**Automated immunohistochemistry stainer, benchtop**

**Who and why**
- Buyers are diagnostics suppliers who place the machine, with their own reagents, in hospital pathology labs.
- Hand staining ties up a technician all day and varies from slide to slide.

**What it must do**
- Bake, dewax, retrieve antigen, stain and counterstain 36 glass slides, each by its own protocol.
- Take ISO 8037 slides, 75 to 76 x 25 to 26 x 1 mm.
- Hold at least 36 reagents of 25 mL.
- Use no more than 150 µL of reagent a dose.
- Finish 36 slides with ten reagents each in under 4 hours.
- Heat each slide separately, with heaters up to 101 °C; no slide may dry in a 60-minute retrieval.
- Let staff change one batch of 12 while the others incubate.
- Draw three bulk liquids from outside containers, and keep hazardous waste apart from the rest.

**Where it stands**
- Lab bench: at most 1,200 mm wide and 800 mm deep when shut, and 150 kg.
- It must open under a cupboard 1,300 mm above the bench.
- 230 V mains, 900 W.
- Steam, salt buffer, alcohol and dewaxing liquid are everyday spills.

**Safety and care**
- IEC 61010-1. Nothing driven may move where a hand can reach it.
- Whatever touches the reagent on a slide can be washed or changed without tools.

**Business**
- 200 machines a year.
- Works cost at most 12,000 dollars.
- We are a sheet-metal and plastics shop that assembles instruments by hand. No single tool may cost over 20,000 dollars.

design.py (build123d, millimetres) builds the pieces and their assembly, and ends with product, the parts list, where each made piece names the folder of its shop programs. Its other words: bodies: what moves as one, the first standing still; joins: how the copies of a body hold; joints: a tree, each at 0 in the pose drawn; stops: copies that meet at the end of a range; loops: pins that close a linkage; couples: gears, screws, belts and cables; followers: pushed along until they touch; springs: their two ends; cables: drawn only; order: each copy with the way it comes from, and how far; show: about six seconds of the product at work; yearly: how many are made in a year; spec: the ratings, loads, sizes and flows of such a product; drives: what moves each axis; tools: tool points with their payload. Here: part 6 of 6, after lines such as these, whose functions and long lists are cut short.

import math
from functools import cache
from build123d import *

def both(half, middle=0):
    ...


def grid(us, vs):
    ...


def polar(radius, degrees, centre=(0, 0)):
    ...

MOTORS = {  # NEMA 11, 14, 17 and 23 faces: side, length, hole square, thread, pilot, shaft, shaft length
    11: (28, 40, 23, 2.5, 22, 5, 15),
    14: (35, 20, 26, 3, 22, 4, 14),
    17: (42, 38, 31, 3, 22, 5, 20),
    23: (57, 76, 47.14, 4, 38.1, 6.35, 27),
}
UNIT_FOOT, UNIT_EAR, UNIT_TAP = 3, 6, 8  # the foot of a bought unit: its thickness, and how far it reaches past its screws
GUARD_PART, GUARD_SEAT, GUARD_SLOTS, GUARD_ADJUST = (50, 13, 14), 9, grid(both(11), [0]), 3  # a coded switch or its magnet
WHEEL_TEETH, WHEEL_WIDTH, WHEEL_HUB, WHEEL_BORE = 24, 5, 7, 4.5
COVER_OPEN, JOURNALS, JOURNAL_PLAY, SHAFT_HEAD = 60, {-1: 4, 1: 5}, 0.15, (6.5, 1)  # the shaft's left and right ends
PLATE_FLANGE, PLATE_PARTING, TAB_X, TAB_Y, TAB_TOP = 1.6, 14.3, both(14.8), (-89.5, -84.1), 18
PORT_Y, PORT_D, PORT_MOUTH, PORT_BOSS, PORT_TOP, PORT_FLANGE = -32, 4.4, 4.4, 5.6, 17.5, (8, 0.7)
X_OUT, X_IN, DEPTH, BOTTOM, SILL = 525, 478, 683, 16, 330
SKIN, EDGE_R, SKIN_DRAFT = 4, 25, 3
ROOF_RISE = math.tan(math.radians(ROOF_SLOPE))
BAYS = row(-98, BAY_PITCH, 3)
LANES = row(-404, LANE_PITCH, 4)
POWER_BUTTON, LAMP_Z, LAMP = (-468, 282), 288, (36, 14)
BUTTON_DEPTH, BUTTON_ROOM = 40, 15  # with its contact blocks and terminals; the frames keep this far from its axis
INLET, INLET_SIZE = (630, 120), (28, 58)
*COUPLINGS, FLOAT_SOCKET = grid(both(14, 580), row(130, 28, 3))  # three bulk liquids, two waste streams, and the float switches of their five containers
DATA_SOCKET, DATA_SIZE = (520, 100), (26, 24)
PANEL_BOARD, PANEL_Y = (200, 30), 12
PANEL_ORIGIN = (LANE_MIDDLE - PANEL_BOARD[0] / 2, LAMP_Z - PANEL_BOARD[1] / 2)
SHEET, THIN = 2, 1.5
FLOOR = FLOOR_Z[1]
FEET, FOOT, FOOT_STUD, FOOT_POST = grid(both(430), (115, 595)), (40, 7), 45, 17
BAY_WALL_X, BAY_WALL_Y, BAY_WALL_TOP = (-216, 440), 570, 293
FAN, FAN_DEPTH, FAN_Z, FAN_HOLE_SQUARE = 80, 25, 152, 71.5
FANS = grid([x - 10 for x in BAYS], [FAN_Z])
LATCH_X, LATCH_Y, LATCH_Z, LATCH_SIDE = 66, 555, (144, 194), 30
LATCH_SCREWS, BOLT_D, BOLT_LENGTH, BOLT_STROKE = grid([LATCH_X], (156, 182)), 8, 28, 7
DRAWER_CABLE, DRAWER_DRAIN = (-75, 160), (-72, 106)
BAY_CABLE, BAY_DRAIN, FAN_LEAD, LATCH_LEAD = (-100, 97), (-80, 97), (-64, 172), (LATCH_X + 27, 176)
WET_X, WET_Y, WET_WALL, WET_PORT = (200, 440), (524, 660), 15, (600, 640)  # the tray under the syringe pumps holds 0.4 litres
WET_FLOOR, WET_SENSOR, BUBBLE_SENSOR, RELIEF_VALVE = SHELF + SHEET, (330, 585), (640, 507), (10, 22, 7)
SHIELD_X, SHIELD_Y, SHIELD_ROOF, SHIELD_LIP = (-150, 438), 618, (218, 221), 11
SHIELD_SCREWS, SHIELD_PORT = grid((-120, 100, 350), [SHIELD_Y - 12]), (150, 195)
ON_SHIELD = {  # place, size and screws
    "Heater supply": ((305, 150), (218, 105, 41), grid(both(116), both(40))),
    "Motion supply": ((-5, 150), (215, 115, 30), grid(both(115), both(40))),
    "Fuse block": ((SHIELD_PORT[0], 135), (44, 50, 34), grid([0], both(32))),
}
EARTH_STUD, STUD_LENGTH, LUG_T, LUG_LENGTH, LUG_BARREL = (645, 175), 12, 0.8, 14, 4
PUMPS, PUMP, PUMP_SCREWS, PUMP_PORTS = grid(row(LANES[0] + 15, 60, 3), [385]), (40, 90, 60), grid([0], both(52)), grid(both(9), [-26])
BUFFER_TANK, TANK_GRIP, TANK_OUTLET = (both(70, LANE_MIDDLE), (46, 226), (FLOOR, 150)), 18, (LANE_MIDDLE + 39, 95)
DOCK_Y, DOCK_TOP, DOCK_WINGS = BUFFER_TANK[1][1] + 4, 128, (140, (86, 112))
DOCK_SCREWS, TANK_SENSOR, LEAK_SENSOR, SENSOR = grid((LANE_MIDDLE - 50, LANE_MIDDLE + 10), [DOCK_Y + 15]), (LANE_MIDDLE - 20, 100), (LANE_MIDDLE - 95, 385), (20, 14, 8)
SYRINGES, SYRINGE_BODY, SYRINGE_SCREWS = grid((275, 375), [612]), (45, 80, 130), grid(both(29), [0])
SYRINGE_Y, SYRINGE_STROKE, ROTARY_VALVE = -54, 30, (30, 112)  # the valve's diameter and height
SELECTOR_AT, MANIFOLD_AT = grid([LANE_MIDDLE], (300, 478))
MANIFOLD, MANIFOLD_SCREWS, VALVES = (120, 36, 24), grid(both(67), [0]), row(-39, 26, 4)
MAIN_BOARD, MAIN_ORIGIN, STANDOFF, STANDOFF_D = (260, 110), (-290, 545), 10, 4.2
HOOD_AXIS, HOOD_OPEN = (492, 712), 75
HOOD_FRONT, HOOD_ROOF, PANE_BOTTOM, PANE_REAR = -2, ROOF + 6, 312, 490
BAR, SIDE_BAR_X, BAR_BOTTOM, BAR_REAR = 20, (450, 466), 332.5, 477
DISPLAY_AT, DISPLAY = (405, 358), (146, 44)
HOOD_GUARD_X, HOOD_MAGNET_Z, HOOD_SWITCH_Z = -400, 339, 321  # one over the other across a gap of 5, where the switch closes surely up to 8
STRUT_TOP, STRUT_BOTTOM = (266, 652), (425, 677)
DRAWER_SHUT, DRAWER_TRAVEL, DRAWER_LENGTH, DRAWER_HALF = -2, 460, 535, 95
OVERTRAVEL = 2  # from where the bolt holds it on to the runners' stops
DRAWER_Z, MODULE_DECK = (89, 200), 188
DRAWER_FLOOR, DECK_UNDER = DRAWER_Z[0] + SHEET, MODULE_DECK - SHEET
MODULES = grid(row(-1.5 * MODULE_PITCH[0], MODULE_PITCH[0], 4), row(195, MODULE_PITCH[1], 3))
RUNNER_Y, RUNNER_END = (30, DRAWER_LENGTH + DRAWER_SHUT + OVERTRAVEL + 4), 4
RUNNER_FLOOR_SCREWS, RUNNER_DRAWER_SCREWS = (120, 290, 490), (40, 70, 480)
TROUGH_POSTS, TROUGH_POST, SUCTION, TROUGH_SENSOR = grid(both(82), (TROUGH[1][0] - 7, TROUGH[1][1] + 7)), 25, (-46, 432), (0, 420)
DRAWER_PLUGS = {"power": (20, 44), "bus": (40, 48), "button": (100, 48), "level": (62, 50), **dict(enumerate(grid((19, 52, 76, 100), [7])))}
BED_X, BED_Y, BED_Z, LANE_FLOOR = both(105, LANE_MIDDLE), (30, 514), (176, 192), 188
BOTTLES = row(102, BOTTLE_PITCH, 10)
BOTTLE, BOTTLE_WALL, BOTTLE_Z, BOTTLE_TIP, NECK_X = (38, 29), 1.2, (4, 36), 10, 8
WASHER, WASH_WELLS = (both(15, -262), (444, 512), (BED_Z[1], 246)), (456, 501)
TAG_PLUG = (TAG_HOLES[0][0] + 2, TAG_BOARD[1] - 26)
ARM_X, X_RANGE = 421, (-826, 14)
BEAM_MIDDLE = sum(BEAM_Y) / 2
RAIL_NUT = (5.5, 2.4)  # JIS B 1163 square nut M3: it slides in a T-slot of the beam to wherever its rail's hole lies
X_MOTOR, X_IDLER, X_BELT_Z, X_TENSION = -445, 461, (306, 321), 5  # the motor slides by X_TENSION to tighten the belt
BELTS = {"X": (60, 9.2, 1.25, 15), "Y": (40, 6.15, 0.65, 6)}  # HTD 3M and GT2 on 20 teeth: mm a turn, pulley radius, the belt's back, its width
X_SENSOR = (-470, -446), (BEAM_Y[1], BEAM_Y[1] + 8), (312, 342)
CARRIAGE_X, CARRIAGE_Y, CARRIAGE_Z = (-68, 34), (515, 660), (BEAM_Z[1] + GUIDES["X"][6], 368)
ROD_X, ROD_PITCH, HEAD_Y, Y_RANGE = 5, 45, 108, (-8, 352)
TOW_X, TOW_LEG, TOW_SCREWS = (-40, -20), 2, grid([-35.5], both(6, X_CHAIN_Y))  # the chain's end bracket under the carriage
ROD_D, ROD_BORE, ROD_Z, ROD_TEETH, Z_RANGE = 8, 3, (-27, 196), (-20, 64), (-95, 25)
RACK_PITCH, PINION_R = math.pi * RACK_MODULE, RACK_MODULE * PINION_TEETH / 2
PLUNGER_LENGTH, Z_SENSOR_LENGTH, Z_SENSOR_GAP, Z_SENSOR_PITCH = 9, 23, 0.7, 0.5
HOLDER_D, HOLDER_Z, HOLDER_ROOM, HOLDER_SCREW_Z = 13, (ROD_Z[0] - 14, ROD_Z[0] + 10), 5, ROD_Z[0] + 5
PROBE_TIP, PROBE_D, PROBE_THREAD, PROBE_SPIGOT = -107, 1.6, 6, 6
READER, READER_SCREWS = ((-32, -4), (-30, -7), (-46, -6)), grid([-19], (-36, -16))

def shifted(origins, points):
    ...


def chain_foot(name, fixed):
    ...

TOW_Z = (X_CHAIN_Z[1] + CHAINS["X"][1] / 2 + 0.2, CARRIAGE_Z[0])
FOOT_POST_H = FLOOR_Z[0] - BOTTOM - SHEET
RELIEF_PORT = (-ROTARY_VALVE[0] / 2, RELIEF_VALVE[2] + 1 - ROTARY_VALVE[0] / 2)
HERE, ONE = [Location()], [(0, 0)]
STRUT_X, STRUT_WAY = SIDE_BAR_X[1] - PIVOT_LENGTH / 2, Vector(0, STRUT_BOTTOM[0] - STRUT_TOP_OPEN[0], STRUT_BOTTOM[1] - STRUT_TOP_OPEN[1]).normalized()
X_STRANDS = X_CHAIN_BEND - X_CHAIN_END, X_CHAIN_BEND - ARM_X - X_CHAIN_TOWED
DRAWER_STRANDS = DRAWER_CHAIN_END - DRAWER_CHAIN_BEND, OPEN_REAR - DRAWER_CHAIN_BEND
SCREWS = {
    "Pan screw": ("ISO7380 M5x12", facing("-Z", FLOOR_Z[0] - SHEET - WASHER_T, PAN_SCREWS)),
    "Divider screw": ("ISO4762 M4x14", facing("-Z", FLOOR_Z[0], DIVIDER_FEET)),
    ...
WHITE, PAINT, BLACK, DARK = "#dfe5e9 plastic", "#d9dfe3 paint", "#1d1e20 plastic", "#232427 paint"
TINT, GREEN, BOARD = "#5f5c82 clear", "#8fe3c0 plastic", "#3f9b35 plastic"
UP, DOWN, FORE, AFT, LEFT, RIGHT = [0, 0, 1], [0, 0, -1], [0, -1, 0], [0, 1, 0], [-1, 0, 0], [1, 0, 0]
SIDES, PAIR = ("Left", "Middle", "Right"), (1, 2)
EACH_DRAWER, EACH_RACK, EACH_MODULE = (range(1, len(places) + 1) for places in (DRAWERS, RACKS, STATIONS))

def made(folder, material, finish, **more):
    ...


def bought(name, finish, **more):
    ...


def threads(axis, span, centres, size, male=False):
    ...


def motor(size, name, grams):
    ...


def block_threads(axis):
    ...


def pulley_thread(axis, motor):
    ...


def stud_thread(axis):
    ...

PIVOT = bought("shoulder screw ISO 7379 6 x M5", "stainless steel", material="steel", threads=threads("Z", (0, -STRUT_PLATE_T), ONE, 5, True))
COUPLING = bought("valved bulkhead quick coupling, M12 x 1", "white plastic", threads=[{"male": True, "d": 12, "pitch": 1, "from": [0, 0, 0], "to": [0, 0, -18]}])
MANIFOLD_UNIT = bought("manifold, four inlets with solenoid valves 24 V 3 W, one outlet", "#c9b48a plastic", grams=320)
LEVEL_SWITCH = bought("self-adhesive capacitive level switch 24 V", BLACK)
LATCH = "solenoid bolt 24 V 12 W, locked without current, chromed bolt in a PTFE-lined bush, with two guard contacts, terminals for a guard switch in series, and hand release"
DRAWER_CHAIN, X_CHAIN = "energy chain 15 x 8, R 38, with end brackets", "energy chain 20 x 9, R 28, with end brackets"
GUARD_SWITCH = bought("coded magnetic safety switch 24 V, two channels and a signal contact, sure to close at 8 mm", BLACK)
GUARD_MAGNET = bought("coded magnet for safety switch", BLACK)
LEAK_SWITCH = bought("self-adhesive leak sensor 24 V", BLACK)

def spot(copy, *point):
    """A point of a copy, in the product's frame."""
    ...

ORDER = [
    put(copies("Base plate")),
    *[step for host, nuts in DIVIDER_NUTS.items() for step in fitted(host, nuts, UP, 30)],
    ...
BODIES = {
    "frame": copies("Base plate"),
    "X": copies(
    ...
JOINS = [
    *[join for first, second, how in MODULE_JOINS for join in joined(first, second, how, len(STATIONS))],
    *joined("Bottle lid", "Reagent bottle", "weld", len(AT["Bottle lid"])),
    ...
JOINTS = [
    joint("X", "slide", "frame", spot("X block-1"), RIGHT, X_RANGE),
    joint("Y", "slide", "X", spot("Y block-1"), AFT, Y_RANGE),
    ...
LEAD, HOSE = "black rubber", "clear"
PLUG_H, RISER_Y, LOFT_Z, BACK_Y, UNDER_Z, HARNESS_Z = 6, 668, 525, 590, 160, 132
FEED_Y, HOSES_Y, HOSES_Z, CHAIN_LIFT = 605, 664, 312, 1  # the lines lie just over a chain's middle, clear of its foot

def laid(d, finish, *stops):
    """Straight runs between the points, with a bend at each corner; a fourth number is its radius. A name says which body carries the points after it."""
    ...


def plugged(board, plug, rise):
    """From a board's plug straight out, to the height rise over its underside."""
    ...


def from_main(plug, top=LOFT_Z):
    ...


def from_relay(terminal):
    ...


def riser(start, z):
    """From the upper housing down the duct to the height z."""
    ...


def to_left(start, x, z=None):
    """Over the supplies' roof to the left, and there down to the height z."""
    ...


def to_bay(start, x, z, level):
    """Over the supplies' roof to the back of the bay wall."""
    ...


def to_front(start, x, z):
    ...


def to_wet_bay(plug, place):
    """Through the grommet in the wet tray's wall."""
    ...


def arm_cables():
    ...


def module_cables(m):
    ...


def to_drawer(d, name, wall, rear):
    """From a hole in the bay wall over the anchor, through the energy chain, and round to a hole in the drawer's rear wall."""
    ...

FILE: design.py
def bay_cables(d):
    bay, body, board, level = BAYS[d - 1], f"drawer {d}", f"Drawer board-{d}", 218 + 16 * d
    (x, z), (u, v), (port_x, port_z) = DRAWER_CABLE, BAY_CABLE, polar(3.4, 330 - 120 * d, SHIELD_PORT)
    power, bus, button, full = (plugged(board, DRAWER_PLUGS[plug], height - DRAWER_Z[0] - STANDOFF) for plug, height in (("power", z - 3), ("bus", z + 4), ("button", HARNESS_Z - 10), ("level", HARNESS_Z - 11)))
    switch, latch, fan, sensor = spot(f"Drawer button-{d}", 0, 0, -14), bay + LATCH_LEAD[0], bay + FAN_LEAD[0], spot(f"Trough sensor-{d}", 0, SENSOR[1] / 2, SENSOR[2] / 2)
    valve, lane, feed = MANIFOLD_AT[0] + VALVES[4 - d], BACK_Y + 3 + 5 * d, bay + u + 3
    (_, fuses_z), (_, fuses_height, _), _ = ON_SHIELD["Fuse block"]
    fuse = [(port_x, SUPPLY_Y, fuses_z + fuses_height / 2), (port_x, SUPPLY_Y, port_z), (port_x, BACK_Y, port_z), *[(feed, BACK_Y, port_z)] * (abs(feed - port_x) > 40)]
    guard, case = spot(f"Drawer switch-{d}", GUARD_PART[0] / 2, 0, GUARD_PART[2] / 2), bay + LATCH_X - LATCH_SIDE / 2
    suction = [spot(f"Drawer pan-{d}", *point) for point in ((DRAWER_DRAIN[0], DRAWER_LENGTH - 20, DRAWER_DRAIN[1]), (DRAWER_DRAIN[0] + 6, DRAWER_LENGTH - 60, 140), (*SUCTION, 140), (*SUCTION, DRAWER_FLOOR + 4))]
    return [
        laid(5, LEAD, *fuse, (feed, BACK_Y, v - 2), *to_drawer(d, "feed", (u + 3, v - 2), (x + 2, z - 3)), (bay + x + 2, power[1][1], z - 3), *power[::-1]),
        laid(3, LEAD, *to_bay(from_main("bus"), bay + u - 3, v, level), *to_drawer(d, "bus", (u - 3, v), (x, z + 4)), (bay + x, bus[1][1], z + 4), *bus[::-1]),
        laid(3, LEAD, *to_bay(from_main(f"bay {d}"), fan, FAN_LEAD[1], level + 3.2), (fan, BAY_WALL_Y - 14, FAN_LEAD[1]), (FANS[d - 1][0] - FAN / 2, BAY_WALL_Y - 14, FAN_LEAD[1])),
        *[
            laid(3, LEAD, *to_bay(start, latch, LATCH_LEAD[1] + 1.5 * side, level + 8 + 1.6 * side), (latch, LATCH_Y, LATCH_LEAD[1] + 1.5 * side), (bay + LATCH_X + LATCH_SIDE / 2, LATCH_Y, LATCH_LEAD[1] + 1.5 * side))
            for side, start in ((-1, from_main(f"bay {d}")), (1, from_relay(d)))  # the latch's coil with the switch's signal, and the guard circuit
        ],
        laid(3, LEAD, guard, (case - 10, *guard[1:]), (case - 10, guard[1], LATCH_LEAD[1]), (case, guard[1], LATCH_LEAD[1])),
        laid(3, LEAD, body, switch, (switch[0], switch[1] + 30, switch[2]), (bay + 82, switch[1] + 70, button[1][2]), (bay + 82, *button[1][1:]), *button[::-1]),
        laid(3, LEAD, body, sensor, *full[::-1]),
        laid(4, HOSE, (valve, MANIFOLD_BACK, MANIFOLD_Z), (valve, lane, MANIFOLD_Z), (bay + BAY_DRAIN[0], lane, BAY_DRAIN[1]), *to_drawer(d, "waste", BAY_DRAIN, DRAWER_DRAIN), *suction),
    ]


def to_coupling(k, *rest):
    """From a coupling in the left cheek forward, under the lane bed."""
    (y, z), x = COUPLINGS[k], -464 + 6 * k
    return laid(4, HOSE, (SKIN + 18 - X_OUT, y, z), (x, y, z), (x, y - 30, z), (x, y - 90, UNDER_Z), (x, rest[0][1], UNDER_Z), *rest)


def to_pump(k, port):
    x, y = shifted([PUMPS[k]], PUMP_PORTS)[port]
    return [(x, y, UNDER_Z), (x, y, FLOOR + PUMP[2] + 10)]


def to_manifold(x, face, way):
    """Down into a port in a manifold's front (way -1) or back (1)."""
    return [(x, face + 14 * way, UNDER_Z), (x, face + 14 * way, MANIFOLD_Z), (x, face, MANIFOLD_Z)]


def on_hood(y, z, x=SIDE_BAR_X[0] - 3):
    return spot("Hood pane-1", x, y, z)


def on_supply(name, side, z):
    """A terminal at the left (-1) or right (1) end of a unit behind the shield."""
    (x, _), (length, _, _), _ = ON_SHIELD[name]
    return x + side * length / 2, SUPPLY_Y, z


SUPPLY_Y, VALVES_Z, MANIFOLD_Z = SHIELD_Y + 22, FLOOR + MANIFOLD[2] + 36, FLOOR + 12
(SELECTOR_FRONT, SELECTOR_BACK), (MANIFOLD_FRONT, MANIFOLD_BACK) = (both(MANIFOLD[1] / 2, y) for _, y in (SELECTOR_AT, MANIFOLD_AT))
SYRINGE_TOP, VALVE_Z, BUFFER_TEE = WET_FLOOR + SYRINGE_BODY[2], WET_FLOOR + ROTARY_VALVE[1], (WET_X[0] + SHEET + SENSOR[2], 536, BUBBLE_SENSOR[1])
EARTH_END = spot("Earth lug-1", 0, LUG_LENGTH, LUG_BARREL / 2)
CABLES = [
    laid(7, LEAD, (X_OUT - 30, SUPPLY_Y, INLET[1] - 6), on_supply("Heater supply", 1, INLET[1] - 6)),
    laid(7, LEAD, on_supply("Heater supply", -1, 103), on_supply("Motion supply", 1, 103)),
    laid(7, LEAD, on_supply("Heater supply", -1, 140), on_supply("Fuse block", 1, 140)),
    laid(3, "#9bb52a plastic", (X_OUT - 30, SUPPLY_Y, INLET[1] + 8), (*EARTH_END[:2], INLET[1] + 8), EARTH_END),
    laid(3, LEAD, *riser(from_main("X home"), 312), (-380, RISER_Y, 312), (-420, sum(X_SENSOR[1]) / 2, 318), (X_SENSOR[0][1], sum(X_SENSOR[1]) / 2, 318)),
    *arm_cables(),
    laid(5, LEAD, *to_left(from_main("power"), SHIELD_X[0] - 25, 140), (SHIELD_X[0] + 5, SUPPLY_Y, 140), on_supply("Motion supply", -1, 140)),
    laid(3, LEAD, *to_left(from_main("bus"), (tag := plugged("Tag board-1", TAG_PLUG, BED_Z[0] - 150))[1][0], 150), *tag[::-1]),
    *[laid(3, LEAD, *to_left(from_main("pumps"), x - 6, 146), (x - 6, y + 66, 146), (x - 6, y + 66, FLOOR + 29), (x - 6, y + PUMP[1] / 2, FLOOR + 29)) for x, y in PUMPS[::-1]],
    *[laid(d, LEAD, *(run := to_left(from_main(plug), X_MOTOR)), (X_MOTOR, BEAM_MIDDLE + MOTORS[23][0] / 2, run[-1][2])) for plug, d in (("X", 4), ("X steps", 3))],
    *[laid(4, LEAD, *to_left(from_main(plug), x + VALVES[valve], 154), (x + VALVES[valve], y, 154), (x + VALVES[valve], y, VALVES_Z)) for plug, valve, (x, y) in (("valves", 3, MANIFOLD_AT), ("selector", 2, SELECTOR_AT))],
    laid(3, LEAD, *to_left(from_main("tank"), TANK_SENSOR[0] + 2, 142), (TANK_SENSOR[0] + 2, 500, 142), (TANK_SENSOR[0] - 6, 440, 142), (TANK_SENSOR[0] - 6, DOCK_Y + 22, 142), (TANK_SENSOR[0] - 6, DOCK_Y + 22, TANK_SENSOR[1]), (TANK_SENSOR[0] - 6, DOCK_Y + SHEET + SENSOR[2], TANK_SENSOR[1])),
    laid(3, LEAD, *to_left(from_main("tank"), LEAK_SENSOR[0] - 4, 110), (LEAK_SENSOR[0] - 4, LEAK_SENSOR[1], 110), (LEAK_SENSOR[0] - 4, LEAK_SENSOR[1], FLOOR + SENSOR[2])),
    laid(5, LEAD, *to_left(from_main("host"), -455, 90), (-455, *DATA_SOCKET), (28 - X_OUT, *DATA_SOCKET)),
    laid(3, LEAD, *to_front(from_main("panel"), -443, 206), (-443, 70, LAMP_Z), (-443, PANEL_Y - 3, LAMP_Z), (PANEL_ORIGIN[0] + 1, PANEL_Y - 3, LAMP_Z)),
    *[laid(3, LEAD, *to_front(start, x, 210), (x, 70, POWER_BUTTON[1]), (x, BUTTON_DEPTH, POWER_BUTTON[1])) for start, x in zip((from_main("button"), from_relay(4)), both(2, POWER_BUTTON[0]))],
    laid(4, LEAD, *to_left(from_main("floats"), -460, FLOAT_SOCKET[1]), (-460, *FLOAT_SOCKET), (SKIN + 18 - X_OUT, *FLOAT_SOCKET)),
    laid(3, LEAD, *to_front(from_relay(5), -452, 202), (-452, 70, HOOD_SWITCH_Z), (-452, *(hood := spot("Hood switch-1", -GUARD_PART[0] / 2, 0, GUARD_PART[2] / 2))[1:]), hood),
    laid(5, LEAD, *from_main("relay", from_relay(0)[1][2]), *from_relay(0)[::-1]),
    laid(
        3, LEAD, *to_wet_bay("display", 2), (X_IN - 2, BACK_Y - 20, 645), (X_IN - 2, 505, 645), (SIDE_BAR_X[0] - 3, 468, 668),
        "hood", on_hood(430, HOOD_ROOF + 430 * ROOF_RISE - 28), on_hood(380, HOOD_ROOF + 380 * ROOF_RISE - 12), on_hood(60, HOOD_ROOF + 60 * ROOF_RISE - 12), on_hood(10, 615), on_hood(10, DISPLAY_AT[1] + 10), on_hood(HOOD_FRONT, DISPLAY_AT[1] + 10),
    ),

    *[laid(4, LEAD, *(run := to_wet_bay("syringes", k)), (x, y, run[-1][2]), (x, y, SYRINGE_TOP)) for k, (x, y) in enumerate(SYRINGES)],
    laid(3, LEAD, *(run := to_wet_bay("wet bay", 3)), (*WET_SENSOR, run[-1][2]), (*WET_SENSOR, WET_FLOOR + SENSOR[2])),
    laid(3, LEAD, *to_wet_bay("wet bay", 4), *[(WET_X[0] + 5, BUBBLE_SENSOR[0], z) for z in (VALVE_Z, BUBBLE_SENSOR[1] + SENSOR[1] / 2)]),
    *[cable for d in EACH_DRAWER for cable in bay_cables(d)],
    laid(2, LEAD, *riser(from_relay(6), 245), (SHIELD_X[1] + 12, SUPPLY_Y, 245), (SHIELD_X[1] + 12, SUPPLY_Y, 190), on_supply("Heater supply", 1, 190)),
    *[cable for m in EACH_MODULE for cable in module_cables(m)],
    # Supply: the selector takes wash buffer from the tank, or dewaxing solution, alcohol or retrieval buffer from a coupling; then the first pump, the bubble sensor, the syringes' rotary valves, the probes.
    *[to_coupling(k, *to_manifold(SELECTOR_AT[0] + VALVES[2 - k], SELECTOR_FRONT, -1)) for k in range(3)],
    laid(4, HOSE, spot("Dock coupling-1", 0, 0, -18), spot("Dock coupling-1", 0, 0, -26), (TANK_OUTLET[0], SELECTOR_FRONT - 8, MANIFOLD_Z), (TANK_OUTLET[0], SELECTOR_FRONT, MANIFOLD_Z)),
    laid(4, HOSE, *to_manifold(SELECTOR_AT[0], SELECTOR_BACK, 1)[::-1], *to_pump(0, 1)),
    laid(
        4, HOSE, *(feed := to_pump(0, 0))[::-1], (feed[0][0], FEED_Y, UNDER_Z), (BUFFER_TEE[0], FEED_Y, UNDER_Z), (BUFFER_TEE[0], FEED_Y, 232), (BUFFER_TEE[0], RISER_Y, 232),
        (BUFFER_TEE[0], RISER_Y, BUFFER_TEE[2]), BUFFER_TEE,
    ),
    *[laid(2, HOSE, BUFFER_TEE, (x + 26, BUFFER_TEE[1] + 5 * k, BUFFER_TEE[2]), (x + 26, y + SYRINGE_Y, VALVE_Z), (x + 15, y + SYRINGE_Y, VALVE_Z)) for k, (x, y) in enumerate(SYRINGES[::-1])],
    # Waste: the three troughs and the wash well, one at a time through the manifold, then the pump of either waste stream, and its coupling.
    *[laid(4, HOSE, (x, y, BED_Z[1]), (x, y, UNDER_Z), *to_manifold(MANIFOLD_AT[0] + VALVES[0], MANIFOLD_BACK, 1)) for x, y in grid([sum(WASHER[0]) / 2], WASH_WELLS)],
    *[laid(4, HOSE, *to_manifold(MANIFOLD_AT[0], MANIFOLD_FRONT, -1)[::-1], *to_pump(k, 1)) for k in PAIR],
    *[to_coupling(2 + k, (PUMPS[k][0] - 30, 345 - 6 * k, UNDER_Z), *to_pump(k, 0)) for k in PAIR],
]

# The front probe alone doses reagents. The rear one serves the ports, all 36 of which it reaches: it brings bulk liquids, tops a hot chamber up every five minutes, and empties it.
# For that the cover lifts by a degree, so that the film draws back into the narrow end of the wedge, under the port. In retrieval the heater's 101 C keeps the film just under the boil.
DOSED = MODULES[1][0] + BAYS[1] - ARM_X - ROD_X, MODULES[1][1] + DRAWER_SHUT - 68 - HEAD_Y
DRAWN, NEXT = ((LANES[lane] + NECK_X - ARM_X - ROD_X, BOTTLES[bottle] - HEAD_Y) for lane, bottle in ((1, 7), (0, 5)))
RINSED = sum(WASHER[0]) / 2 - ARM_X - ROD_X, WASH_WELLS[0] - HEAD_Y
EMPTIED = DOSED[0], MODULES[1][1] + DRAWER_SHUT + PORT_Y - ROD_PITCH - HEAD_Y, MODULE_DECK + PLATE_PARTING + 0.8 - CARRIAGE_Z[1] - PROBE_TIP
DOSE, RAISED = 0.13 * SYRINGE_STROKE, {"Z1": Z_RANGE[1], "Z2": Z_RANGE[1]}  # 130 microlitres of a syringe of 1 mL
SHOW = [
    {"move": {**{f"flap {d}": 90 for d in EACH_DRAWER}, **{f"latch {d}": BOLT_STROKE for d in EACH_DRAWER}, **RAISED}, "seconds": 0.4},
    {"move": {f"drawer {d}": DRAWER_TRAVEL for d in EACH_DRAWER}, "seconds": 0.8},
    {"move": {f"latch {d}": 0 for d in EACH_DRAWER}, "seconds": 0.1},
    {"move": {"X": EMPTIED[0], "Y": EMPTIED[1], **{f"syringe {k}": SYRINGE_STROKE for k in PAIR}, **{f"cover {m}": 1 for m in EACH_MODULE}}, "seconds": 1},
    {"move": {"Z2": EMPTIED[2]}, "seconds": 0.5},
    {"move": {"syringe 2": SYRINGE_STROKE - 2 * DOSE}, "seconds": 0.3},
    {"move": RAISED, "seconds": 0.5},
    {"move": {"X": DRAWN[0], "Y": DRAWN[1], **{f"cover {m}": COVER_OPEN for m in EACH_MODULE}}, "seconds": 1.2},
    {"move": {"Z1": -64}, "seconds": 0.5},
    {"move": {"syringe 1": SYRINGE_STROKE - DOSE}, "seconds": 0.2},
    {"move": RAISED, "seconds": 0.5},
    {"move": {"X": DOSED[0], "Y": DOSED[1]}, "seconds": 1},
    {"move": {"Z1": -56}, "seconds": 0.5},
    {"move": {"syringe 1": SYRINGE_STROKE}, "seconds": 0.2},
    {"move": RAISED, "seconds": 0.5},
    {"move": {"X": RINSED[0], "Y": RINSED[1], **{f"cover {m}": 0 for m in EACH_MODULE}}, "seconds": 1},
    {"move": {"Z1": -45, "Z2": -45, "syringe 2": SYRINGE_STROKE}, "seconds": 0.5},
    {"move": {**RAISED, "hood": HOOD_OPEN}, "seconds": 0.8},
    {"move": {"X": NEXT[0], "Y": NEXT[1]}, "seconds": 0.5},
]

product = {
    "name": "PA-3600 automated immunohistochemistry stainer",
    "yearly": 200,
    "pieces": {
        "Base plate": made("base_plate", "aluminium 5052-H32", "aluminium"),
        "Base pan": made("base_pan", "steel DC01", PAINT),
        "Left side frame": made("left_side_frame", "steel DC01", PAINT),
        "Right side frame": made("right_side_frame", "steel DC01", PAINT),
        "Front frame": made("front_frame", "steel DC01", PAINT),
        "Divider": made("divider", "steel DC01", PAINT),
        "Side deck": made("side_deck", "steel DC01", PAINT),
        "Bay wall": made("bay_wall", "steel DC01", PAINT),
        "Supply shield": made("supply_shield", "galvanised steel DX51D", "zinc steel"),
        "Tank dock": made("tank_dock", "stainless steel 304", "stainless steel"),
        "Upper wall": made("upper_wall", "steel DC01", PAINT),
        "Hinge beam": made("hinge_beam", "aluminium 6061-T6", PAINT),
        "Top cover": made("top_cover", "steel DC01", PAINT),
        "Rear panel": made("rear_panel", "steel DC01", PAINT),
        "Cable duct": made("cable_duct", "steel DC01", PAINT),
        "Cable tray": made("cable_tray", "steel DC01", PAINT),
        "Wet tray": made("wet_tray", "stainless steel 304", "stainless steel"),
        "Switch holder": made("switch_holder", "PA12", WHITE),
        "Switch spacer": made("switch_spacer", "aluminium 6061-T6", "aluminium"),
        "Left cheek": made("left_cheek", "ABS V0", WHITE),
        "Right cheek": made("right_cheek", "ABS V0", WHITE),
        "Fascia": made("fascia", "ABS V0", WHITE),
        "Side window": made("side_window", "acrylic", TINT),
        "Cheek boss": made("cheek_boss", "ABS", WHITE),
        "Fascia boss": made("fascia_boss", "ABS", WHITE),
        "Panel boss": made("panel_boss", "ABS", WHITE),
        "Service door": made("service_door", "ABS", WHITE),
        "Lane lens": made("lane_lens", "acrylic", GREEN),
        "Coupling plate": made("coupling_plate", "stainless steel 304", "stainless steel"),
        "Panel board": made("panel_board", "FR4", BOARD),
        "Main board": made("main_board", "FR4", BOARD),
        "Hood pane": made("hood_pane", "acrylic", TINT),
        "Hood side bar": made("hood_side_bar", "aluminium 6063-T6", DARK),
        "Hood front bar": made("hood_front_bar", "aluminium 6063-T6", DARK),
        "Hood rear bar": made("hood_rear_bar", "aluminium 6063-T6", DARK),
        "Strut plate": made("strut_plate", "aluminium 6061-T6", DARK),
        "Strut block": made("strut_block", "aluminium 6061-T6", DARK),
        "Drawer pan": made("drawer_pan", "aluminium 5052-H32", DARK),
        "Drawer front wall": made("drawer_front_wall", "aluminium 5052-H32", DARK),
        "Drawer rear wall": made("drawer_rear_wall", "aluminium 5052-H32", DARK),
        "Module deck": made("module_deck", "stainless steel 304", DARK),
        "Drain trough": made("drain_trough", "PVC", "grey plastic"),
        "Trough lid": made("trough_lid", "PVC", "grey plastic"),
        "Drawer striker": made("drawer_striker", "stainless steel 304", "stainless steel"),
        "Ejector spring": made("ejector_spring", "stainless steel 304", "stainless steel"),
        "Drawer board": made("drawer_board", "FR4", BOARD),
        "Left drawer front": made("left_drawer_front", "ABS", WHITE),
        "Middle drawer front": made("middle_drawer_front", "ABS", WHITE),
        "Right drawer front": made("right_drawer_front", "ABS", WHITE),
        "Left flap": made("left_flap", "ABS", WHITE),
        "Middle flap": made("middle_flap", "ABS", WHITE),
        "Right flap": made("right_flap", "ABS", WHITE),
        "Module base": made("module_base", "PPSU", "#4a3520 plastic", set=True),
        "Heater plate": made("heater_plate", "aluminium 6063-T6", DARK),
        "Slide clip": made("slide_clip", "PPSU", BLACK),
        "Drain tube": made("drain_tube", "PVC", "grey plastic"),
        "Gear housing": made("gear_housing", "PPS-GF40", "#8d8f90 plastic"),
        "Gear cap": made("gear_cap", "ABS", "#ead968 plastic"),
        "Worm": made("worm", "stainless steel 303", "stainless steel"),
        "Worm wheel": made("worm_wheel", "brass C360", "brass"),
        "Cover shaft": made("cover_shaft", "stainless steel 303", "stainless steel"),
        "Cover frame": made("cover_frame", "PPSU", BLACK),
        "Cover plate": made("cover_plate", "PPSU", "#6b3a1c plastic"),
        "Cover seal": made("cover_seal", "silicone", "#7a1a1a rubber"),
        "Module board": made("module_board", "FR4", BOARD),
        "Lane bed": made("lane_bed", "acetal (POM)", BLACK),
        "Magnet bar": made("magnet_bar", "aluminium 6061-T6", "aluminium"),
        "Reagent rack": made("reagent_rack", "ABS", BLACK),
        "Reagent bottle": made("reagent_bottle", "PP", "#45474a plastic"),
        "Bottle lid": made("bottle_lid", "PP", "#45474a plastic"),
        "Mixing tray": made("mixing_tray", "acetal (POM)", BLACK),
        "Wash well": made("wash_well", "acetal (POM)", WHITE),
        "Tag board": made("tag_board", "FR4", BOARD),
        "X beam": made("x_beam", "aluminium 6063-T6", "aluminium"),
        "Beam post": made("beam_post", "mild steel S235", PAINT),
        "Motor guard": made("motor_guard", "steel DC01", PAINT),
        "X carriage": made("x_carriage", "aluminium 6061-T6", "aluminium"),
        "X belt clamp": made("x_belt_clamp", "aluminium 6061-T6", "aluminium"),
        "X belt jaw": made("x_belt_jaw", "aluminium 6061-T6", "aluminium"),
        "Arm spine": made("arm_spine", "aluminium 6063-T6", "aluminium"),
        "Arm cover": made("arm_cover", "aluminium 5052-H32", PAINT),
        "Arm cap": made("arm_cap", "aluminium 6061-T6", PAINT),
        "Y motor bracket": made("y_motor_bracket", "aluminium 6063-T6", "aluminium"),
        "Root cover": made("root_cover", "PA12", WHITE),
        "Band saddle": made("band_saddle", "PA12", WHITE),
        "Rod guide": made("rod_guide", "acetal (POM)", BLACK),
        "Z motor plate": made("z_motor_plate", "aluminium 6061-T6", "aluminium"),
        "Y belt clamp": made("y_belt_clamp", "PA12", WHITE),
        "Reader bracket": made("reader_bracket", "aluminium 5052-H32", DARK),
        "Z rack": made("z_rack", "stainless steel 303", "stainless steel"),
        "Z pinion": made("z_pinion", "brass C360", "brass"),
        "Rod head": made("rod_head", "acetal (POM)", WHITE),
        "Tube guide": made("tube_guide", "stainless steel 304", DARK),
        "Probe holder": made("probe_holder", "acetal (POM)", BLACK),
        "Level board": made("level_board", "FR4", "white plastic"),
        "Foil heater": bought("foil heater 24 V 15 W with thermistor and thermal fuse", "#b8742a plastic"),
        "Glass slide": bought("microscope slide 76 x 25.4 with label", "white plastic", material="glass", prop=True),
        "Cover motor": motor(11, "stepper motor NEMA 11 with thrust bearing and rear shaft, 0.09 N m, 0.7 A", 130),
        "Cover rotor": bought("stepper motor NEMA 11 with thrust bearing and rear shaft, 0.09 N m, 0.7 A", "steel", material="steel"),
        "X motor": motor(23, "closed-loop stepper motor NEMA 23 with built-in driver, 1.3 N m, 24 V 2 A", 1000),
        "X rotor": bought("closed-loop stepper motor NEMA 23 with built-in driver, 1.3 N m, 24 V 2 A", "steel", material="steel"),
        "Y motor": motor(17, "stepper motor NEMA 17, 0.45 N m, 1.3 A", 280),
        "Y rotor": bought("stepper motor NEMA 17, 0.45 N m, 1.3 A", "steel", material="steel"),
        "Z motor": motor(14, "flat stepper motor NEMA 14, 0.07 N m, 0.6 A", 90),
        "Z rotor": bought("flat stepper motor NEMA 14, 0.07 N m, 0.6 A", "steel", material="steel"),
        "X rail": bought("linear guide MGN15C x 940", "stainless steel", material="steel"),
        "X rail nut": bought("square nut M3, 5.5 x 2.4", "zinc steel", material="steel", threads=threads("Z", (0, RAIL_NUT[1]), ONE, 3)),
        "X block": bought("linear guide MGN15C x 940", "steel", material="steel", threads=block_threads("X")),
        "Y rail": bought("linear guide MGN12H x 425", "stainless steel", material="steel"),
        "Y block": bought("linear guide MGN12H x 425", "steel", material="steel", threads=block_threads("Y")),
        "X pulley": bought("timing pulley HTD 3M, 20 teeth, 15 wide", "aluminium", material="aluminium", threads=pulley_thread("X", 23)),
        "Y pulley": bought("timing pulley GT2, 20 teeth, 6 wide", "aluminium", material="aluminium", threads=pulley_thread("Y", 17)),
        "X idler": bought("idler HTD 3M on two ball bearings, with stud", "aluminium", material="aluminium"),
        "X idler stud": bought("idler HTD 3M on two ball bearings, with stud", "steel", material="steel", threads=stud_thread("X")),
        "Y idler": bought("idler GT2 on two ball bearings, with stud", "aluminium", material="aluminium"),
        "Y idler stud": bought("idler GT2 on two ball bearings, with stud", "steel", material="steel", threads=stud_thread("Y")),
        "X belt": bought("timing belt HTD 3M x 15", "black rubber", material="rubber"),
        "Y belt": bought("timing belt GT2 x 6", "black rubber", material="rubber"),
        "X home switch": bought("inductive proximity switch 24 V", BLACK),
        "Y home switch": bought("flat inductive proximity switch 24 V", BLACK),
        "X buffer": bought("self-adhesive rubber buffer 10 x 3", "black rubber", material="rubber"),
        "Hood bumper": bought("self-adhesive rubber buffer 10 x 3", "grey rubber", material="rubber"),
        "Probe": bought(
            "sampling needle 316L, PTFE coated, M4, with hose spigot and soldered level lead", "stainless steel", material="stainless steel 316",
            threads=threads("Z", (HOLDER_Z[0], HOLDER_Z[0] + PROBE_THREAD), ONE, 4, True),
        ),
        "Code reader": bought("QR code reader 5 V 1 W", BLACK, grams=35, threads=threads("X", (READER[0][1], READER[0][1] - 6), READER_SCREWS, 3)),
        "Hinge foot": bought("lid hinge 102, zinc alloy", DARK, material="zinc"),
        "Hinge leaf": bought("lid hinge 102, zinc alloy", DARK, material="zinc"),
        "Strut tube": bought("friction-damped gas spring 15/6, 200 N", DARK, material="steel"),
        "Strut rod": bought("friction-damped gas spring 15/6, 200 N", "blackened steel", material="steel"),
        "Upper strut pivot": PIVOT,
        "Lower strut pivot": PIVOT,
        "Hood magnet": GUARD_MAGNET,
        "Hood switch": GUARD_SWITCH,
        "Drawer magnet": GUARD_MAGNET,
        "Drawer switch": GUARD_SWITCH,
        "Time display": bought("bar display 5 V 1 W", "#10151f plastic"),
        "Flap hinge foot": bought("torque hinge 180, 0.2 N m", PAINT, material="zinc"),
        "Flap hinge leaf": bought("torque hinge 180, 0.2 N m", PAINT, material="zinc"),
        "Runner channel": bought("telescopic drawer slide 45 x 500, full extension", "zinc steel", material="steel", grams=520),
        "Runner bar": bought("telescopic drawer slide 45 x 500, full extension", "zinc steel", material="steel", grams=280, threads=threads("Z", (DRAWER_Z[0], FLOOR + RUNNER_END), grid([0], RUNNER_DRAWER_SCREWS), 4)),
        "Drawer latch": bought(LATCH, DARK, material="steel", grams=160, threads=threads("Y", (BAY_WALL_Y, BAY_WALL_Y - UNIT_TAP), LATCH_SCREWS, 4)),
        "Latch bolt": bought(LATCH, "stainless steel", material="steel"),
        "Ejector bush": bought("flanged sintered bronze bush 8 x 12 x 16", "brass", material="bronze"),
        "Ejector pin": bought("clevis pin 8 x 70 with groove", "stainless steel", material="steel"),
        "Ejector clip": {"bought": "DIN6799 6"},
        "X chain": bought(X_CHAIN, "#c9cdd0 plastic", material="PA6", grams=130, threads=threads("Z", *chain_foot("X", X_STRANDS[0]), 3)),
        "X chain end": bought(X_CHAIN, "#c9cdd0 plastic", material="PA6", threads=threads("Z", TOW_Z[::-1], TOW_SCREWS, 3)),
        "Drawer chain": bought(DRAWER_CHAIN, BLACK, material="PA6", grams=60, threads=threads("Z", *chain_foot("drawer", DRAWER_STRANDS[0]), 3)),
        "Chain end": bought(DRAWER_CHAIN, BLACK, material="PA6"),
        **dict.fromkeys(["Arm band tie", "Head band tie"], bought("cable tie 2.5 x 100", BLACK, material="PA6", flexible=True)),
        "Drawer button": bought("lit oval push button 24 V, snap-in", GREEN),
        "Power button": bought("lit latching push button 22 mm 24 V, two contacts, 40 deep, snap-in", GREEN),
        "Mains inlet": bought("mains inlet IEC C14 with switch, fuse and filter, 250 V 10 A", BLACK),
        "Data socket": bought("panel socket RJ45, snap-in", BLACK),
        "Fluid coupling": COUPLING,
        "Float socket": bought("panel socket M12 x 1, eight poles, 24 V", "stainless steel", material="brass", threads=COUPLING["threads"]),
        "Coupling nut": {"bought": "ISO4035 M12x1"},
        "Dock coupling": COUPLING,
        "Dock nut": {"bought": "ISO4035 M12x1"},
        "Foot": bought("levelling foot 40 with rubber pad, stud M8 x 35", "black rubber", material="steel", grams=60, threads=threads("Z", (FOOT[1] + 3, FOOT_STUD), ONE, 8, True)),
        "Foot nut": {"bought": "ISO4035 M8"},
        "Foot post": bought(
            "hexagon spacer M8 x 48, male and female", "zinc steel", material="steel",
            threads=threads("Z", (0, FOOT_POST_H - 10), ONE, 8) + threads("Z", (FOOT_POST_H, FOOT_POST_H + 9), ONE, 8, True),
        ),
        "Door magnet": {"bought": "MAGNET 10x3"},
        "Fan": bought("fan 80 x 25, 24 V 2 W", BLACK, grams=80),
        "Fan guard": bought("fan guard 80", "chrome", material="steel"),
        "Heater supply": bought("power supply 100-240 V to 24 V 600 W, enclosed, with remote switch", "aluminium", grams=1300),
        "Motion supply": bought("power supply 100-240 V to 24 V 200 W, enclosed", "aluminium", grams=750),
        "Fuse block": bought("covered fuse block with three blade fuses 32 V 10 A", BLACK, grams=70),
        "Safety relay": bought("safety relay 24 V, two monitored two-channel circuits, each with its own force-guided contacts 6 A", "#e2c53a plastic", grams=190),
        "Diaphragm pump": bought("diaphragm liquid pump 24 V 8 W with relief valve 1 bar", BLACK, grams=280),
        "Valve manifold": MANIFOLD_UNIT,
        "Selector manifold": MANIFOLD_UNIT,
        "Syringe pump": bought("syringe pump 1 mL with stepper motor and rotary valve, 24 V 20 W", BLACK, grams=800, threads=threads("X", RELIEF_PORT, [(SYRINGE_Y, ROTARY_VALVE[1])], 6)),
        "Syringe plunger": bought("syringe pump 1 mL with stepper motor and rotary valve, 24 V 20 W", "stainless steel", material="steel"),
        "Buffer tank": bought("flat canister 1.5 L with grip, vented cap and valved outlet", "white plastic", material="HDPE"),
        "Tank sensor": LEVEL_SWITCH,
        "Trough sensor": LEVEL_SWITCH,
        "Leak sensor": LEAK_SWITCH,
        "Tray leak sensor": LEAK_SWITCH,
        "Bubble sensor": bought("self-adhesive optical bubble sensor for hose 4, 24 V", BLACK),
        "Relief valve": bought("relief valve 3 bar, PEEK, M6", "#c9b48a plastic", threads=threads("Z", (0, -RELIEF_VALVE[2]), ONE, 6, True)),
        "Mixing vial": bought("conical vial 3 mL with rim", "clear", material="PP"),
        "Bed pillar": bought("hexagon spacer M5 x 100", "zinc steel", material="steel", threads=threads("Z", (0, BED_Z[0] - FLOOR), ONE, 5)),
        "Grommet": bought("snap-in grommet 18", BLACK, material="PA6"),
        "Drawer grommet": bought("snap-in grommet 18", BLACK, material="PA6"),
        "Small grommet": bought("snap-in grommet 10", BLACK, material="PA6"),
        "Drain grommet": bought("snap-in grommet 10", BLACK, material="PA6"),
        "Head grommet": bought("thin-wall snap-in grommet 9", BLACK, material="PA6"),
        "Tube bush": bought("ribbed end bush for tube 8 x 1", BLACK, material="PA6"),
        "Earth lug": bought("ring terminal M4, tinned", "aluminium", material="copper"),
        "Earth stud": {"bought": f"STUD M4x{STUD_LENGTH}"},
        "Earth nut": {"bought": "ISO4032 M4"},
        "Divider nut": {"bought": "CLINCH M4"},
        "Fan nut": {"bought": "CLINCH M4"},
        "Front frame nut": {"bought": "CLINCH M4"},
        "Upper wall nut": {"bought": "CLINCH M4"},
        "Rear panel nut": {"bought": "CLINCH M4"},
        "Side frame nut": {"bought": "CLINCH M4"},
        "Supply nut": {"bought": "CLINCH M4"},
        "Shelf nut": {"bought": "CLINCH M4"},
        "Drawer switch nut": {"bought": "CLINCH M3"},
        "Hood switch nut": {"bought": "CLINCH M3"},
        "Front wall nut": {"bought": "CLINCH M3"},
        "Rear wall nut": {"bought": "CLINCH M3"},
        "Front insert": {"bought": "INSERT M3x4"},
        "Flap insert": {"bought": "INSERT M3x4"},
        "Rack magnet": {"bought": "MAGNET 10x3"},
        "Lane magnet": {"bought": "MAGNET 10x6"},
        "Cover magnet": {"bought": "MAGNET 5x3"},
        "Arm dowel": {"bought": "ISO2338 6x16"},
        "Y stop pin": {"bought": "ISO2338 6x16"},
        **dict.fromkeys(["Earth lock washer", "Front bond washer", "Rear bond washer", "Wall bond washer", "Top bond washer", "Upper bond washer"], bought("serrated lock washer DIN 6798 A 4.3", "zinc steel", material="steel")),
        **dict.fromkeys(["Side bond washer", "Pan bond washer"], bought("serrated lock washer DIN 6798 A 5.3", "zinc steel", material="steel")),
        "Y bracket washer": bought("thick washer DIN 7349 4.3", "zinc steel", material="steel"),
        "Cable anchor": bought("self-adhesive cable tie mount 19 x 19, with its tie", "white plastic", material="PA6"),
        "Hot sign": bought("self-adhesive hot-surface sign ISO 7010 W017, side 60", "#f2c318 plastic", material="PVC"),
        "Bottle tag": bought("RFID stick transponder 125 kHz, 12 x 6 x 3, cased in PP", BLACK, material="PP"),
        "Z plunger": bought("spring plunger M4 x 9 with POM pin, 7 N", "stainless steel", material="steel", threads=threads("Z", (PLUNGER_LENGTH, 0.5), ONE, 4, True)),
        "Z home switch": bought("inductive proximity switch M5 x 0.5, 24 V", "stainless steel", threads=[{"male": True, "d": 5, "pitch": Z_SENSOR_PITCH, "from": [0, 0, Z_SENSOR_LENGTH], "to": [0, 0, 0]}]),
        "Main standoff": {"bought": "STANDOFF M3x10"},
        "Drawer standoff": {"bought": "STANDOFF M3x10"},
        "Trough standoff": {"bought": "STANDOFF M3x25"},
        **{name: {"bought": standard, "finish": "stainless steel"} for name, (standard, _) in SCREWS.items()},
        "Module screw": bought("self-sealing button head screw M2.5 x 10 with O-ring", "stainless steel", material="steel", threads=threads("Z", (0, -10), ONE, 2.5, True)),
    },
    "bodies": BODIES,
    "joins": JOINS,
    "joints": JOINTS,
    "stops": [
        {"joint": "hood", "at": 0, "between": ["Strut rod-1", "Strut tube-1"]},
        {"joint": "hood", "at": HOOD_OPEN, "between": ["Hood bumper-1", "Fascia-1"]},
        *[{"joint": f"drawer {d}", "at": end, "between": [f"Runner bar-{2 * d}", f"Runner channel-{2 * d}"]} for d in EACH_DRAWER for end in (0, DRAWER_TRAVEL + OVERTRAVEL)],
        *[{"joint": f"ejector {d}", "at": 0, "between": [f"Ejector clip-{d}", f"Ejector bush-{d}"]} for d in EACH_DRAWER],
        *[{"joint": f"rack {r}", "at": 0, "between": [f"Reagent rack-{r}", "Lane bed-1"]} for r in EACH_RACK],
    ],
    "followers": [{"joint": f"ejector {d}", "between": [f"Ejector pin-{d}", f"Drawer rear wall-{d}"], "toward": -1} for d in EACH_DRAWER],
    "springs": [{"copy": f"Ejector spring-{d}", "from": ["frame", spot(f"Ejector spring-{d}")], "to": [f"ejector {d}", spot(f"Ejector pin-{d}")]} for d in EACH_DRAWER],
    "loops": [{"between": [f"strut rod {k}", "frame"], "at": [x, *STRUT_BOTTOM], "axis": RIGHT} for k, x in zip(PAIR, both(STRUT_X))],
    "couples": [
        *[{"follows": f"{axis} rotor", "drive": axis, "ratio": 360 / BELTS[axis][0], "between": [f"{axis} pulley-1", f"{axis} belt clamp-1"], "belt": f"{axis} belt-1"} for axis in "XY"],
        *[{"follows": f"{axis} idler", "drive": f"{axis} rotor", "between": [f"{axis} idler-1", f"{axis} pulley-1"], "belt": f"{axis} belt-1"} for axis in "XY"],
        *[{"follows": f"Z{k} rotor", "drive": f"Z{k}", "ratio": -math.degrees(1 / PINION_R), "between": [f"Z pinion-{k}", f"Z rack-{k}"]} for k in PAIR],
        *[{"follows": f"worm {m}", "drive": f"cover {m}", "ratio": WHEEL_TEETH, "between": [f"Worm-{m}", f"Worm wheel-{m}"]} for m in EACH_MODULE],
    ],
    "drives": [
        {"joint": "X", "by": ["X motor-1", "X rotor-1"], "rated": 60, "peak": 120, "speed": 500},
        {"joint": "Y", "by": ["Y motor-1", "Y rotor-1"], "rated": 35, "peak": 65, "speed": 400},
        *[{"joint": f"Z{k}", "by": [f"Z motor-{k}", f"Z rotor-{k}"], "rated": 9, "peak": 13, "speed": 200} for k in PAIR],  # 0.07 N m on a radius of 5
        *[{"joint": f"syringe {k}", "by": [f"Syringe pump-{k}", f"Syringe plunger-{k}"], "rated": 60, "peak": 90, "speed": 30} for k in PAIR],
        *[{"joint": f"latch {d}", "by": [f"Drawer latch-{d}", f"Latch bolt-{d}"], "rated": 10, "peak": 15, "speed": 200} for d in EACH_DRAWER],
        *[{"joint": f"cover {m}", "by": [f"Cover motor-{m}", f"Cover rotor-{m}"], "rated": 0.3, "peak": 0.6, "speed": 30} for m in EACH_MODULE],
    ],
    "tools": [{"on": f"Probe-{k}", "at": spot(f"Probe-{k}", 0, 0, PROBE_TIP), "payload_kg": 0.05} for k in PAIR],
    # Mains, 100 to 240 V: the inlet's switch and fuse lie in the live core; three-core cords feed and earth both supplies. The inlet's earth also goes to a stud of its own
    # Heater rail, 24 V 25 A: a fuse of 10 A and a cable to each drawer board (7.6 A), which fuses four columns of three module boards with 2.5 A each (1.9 A, on doubled contacts).
    #   A module board has a MOSFET for its heater (0.63 A, thermal fuse in series), a thermistor input, a sensor for the shut cover and two DRV8871 (3.6 A peak) for its motor (0.7 A, 5.5 W).
    #   A gate holds the heater off while the motor has current, so that no module takes more than 15 W. The drawer board reads its button and its trough's level switch.
    # Motion supply, 24 V 8 A: the main board, which fuses every branch by its wire. A fuse of 500 mA feeds the logic, one of 100 mA the four home switches,
    #   and one of 200 mA the tank's level switch, both leak sensors, the bubble sensor, the drawers' signal contacts, the power button's lamp and the float socket.
    #   Each of these has an input of its own, as have the X motor's alarm and both level boards. The float socket takes a switch in each of the five outside containers:
    #   a bulk liquid that runs low, a full waste container, a leak or air in the feed hose stops pumps and heaters.
    # Run rail, 24 V, fuse 4 A, through the safety relay's stop circuit; the controller reads it back. Seventeen MOSFETs switch three pumps (fuse 1.5 A), twice four valves
    #   and each bay's latch and fan (750 mA each). Their gates are pulled down, and a watchdog lets the shift registers drive them only while the controller beats.
    # Drive rail, 24 V, fuse 5 A, through the safety relay's guard circuit and a soft start; the controller reads it back. It feeds three DRV8825 (1.5 A without a heat sink)
    #   for Y (1.3 A), Z1 and Z2 (0.6 A), the X motor (2 A) and, by a fuse of 2.5 A, both syringe pumps (0.8 A each), which have their drivers inside.
    # Safety relay: the hood's switch, and each drawer's coded switch in series with its latch's contacts, cut the drive rail, so that it is live only with all three drawers home and bolted.
    #   The latching power button is the stop button: it cuts drive rail and run rail, and switches off the heater supply.
    # Logic rail, 5 V 1 A, from the main board's converter: controller, display, panel board, tag board and, by a fuse of 500 mA, code reader and level boards. RS-485 links the boards and the host.
    "cables": CABLES,
    "order": ORDER,
    "show": SHOW,
    "spec": {"grams": 135000, "size": [2 * X_OUT, None, None], "volts": 230, "watts": 900, "hot": {f"Foil heater-{m}": 101 for m in EACH_MODULE}},
}
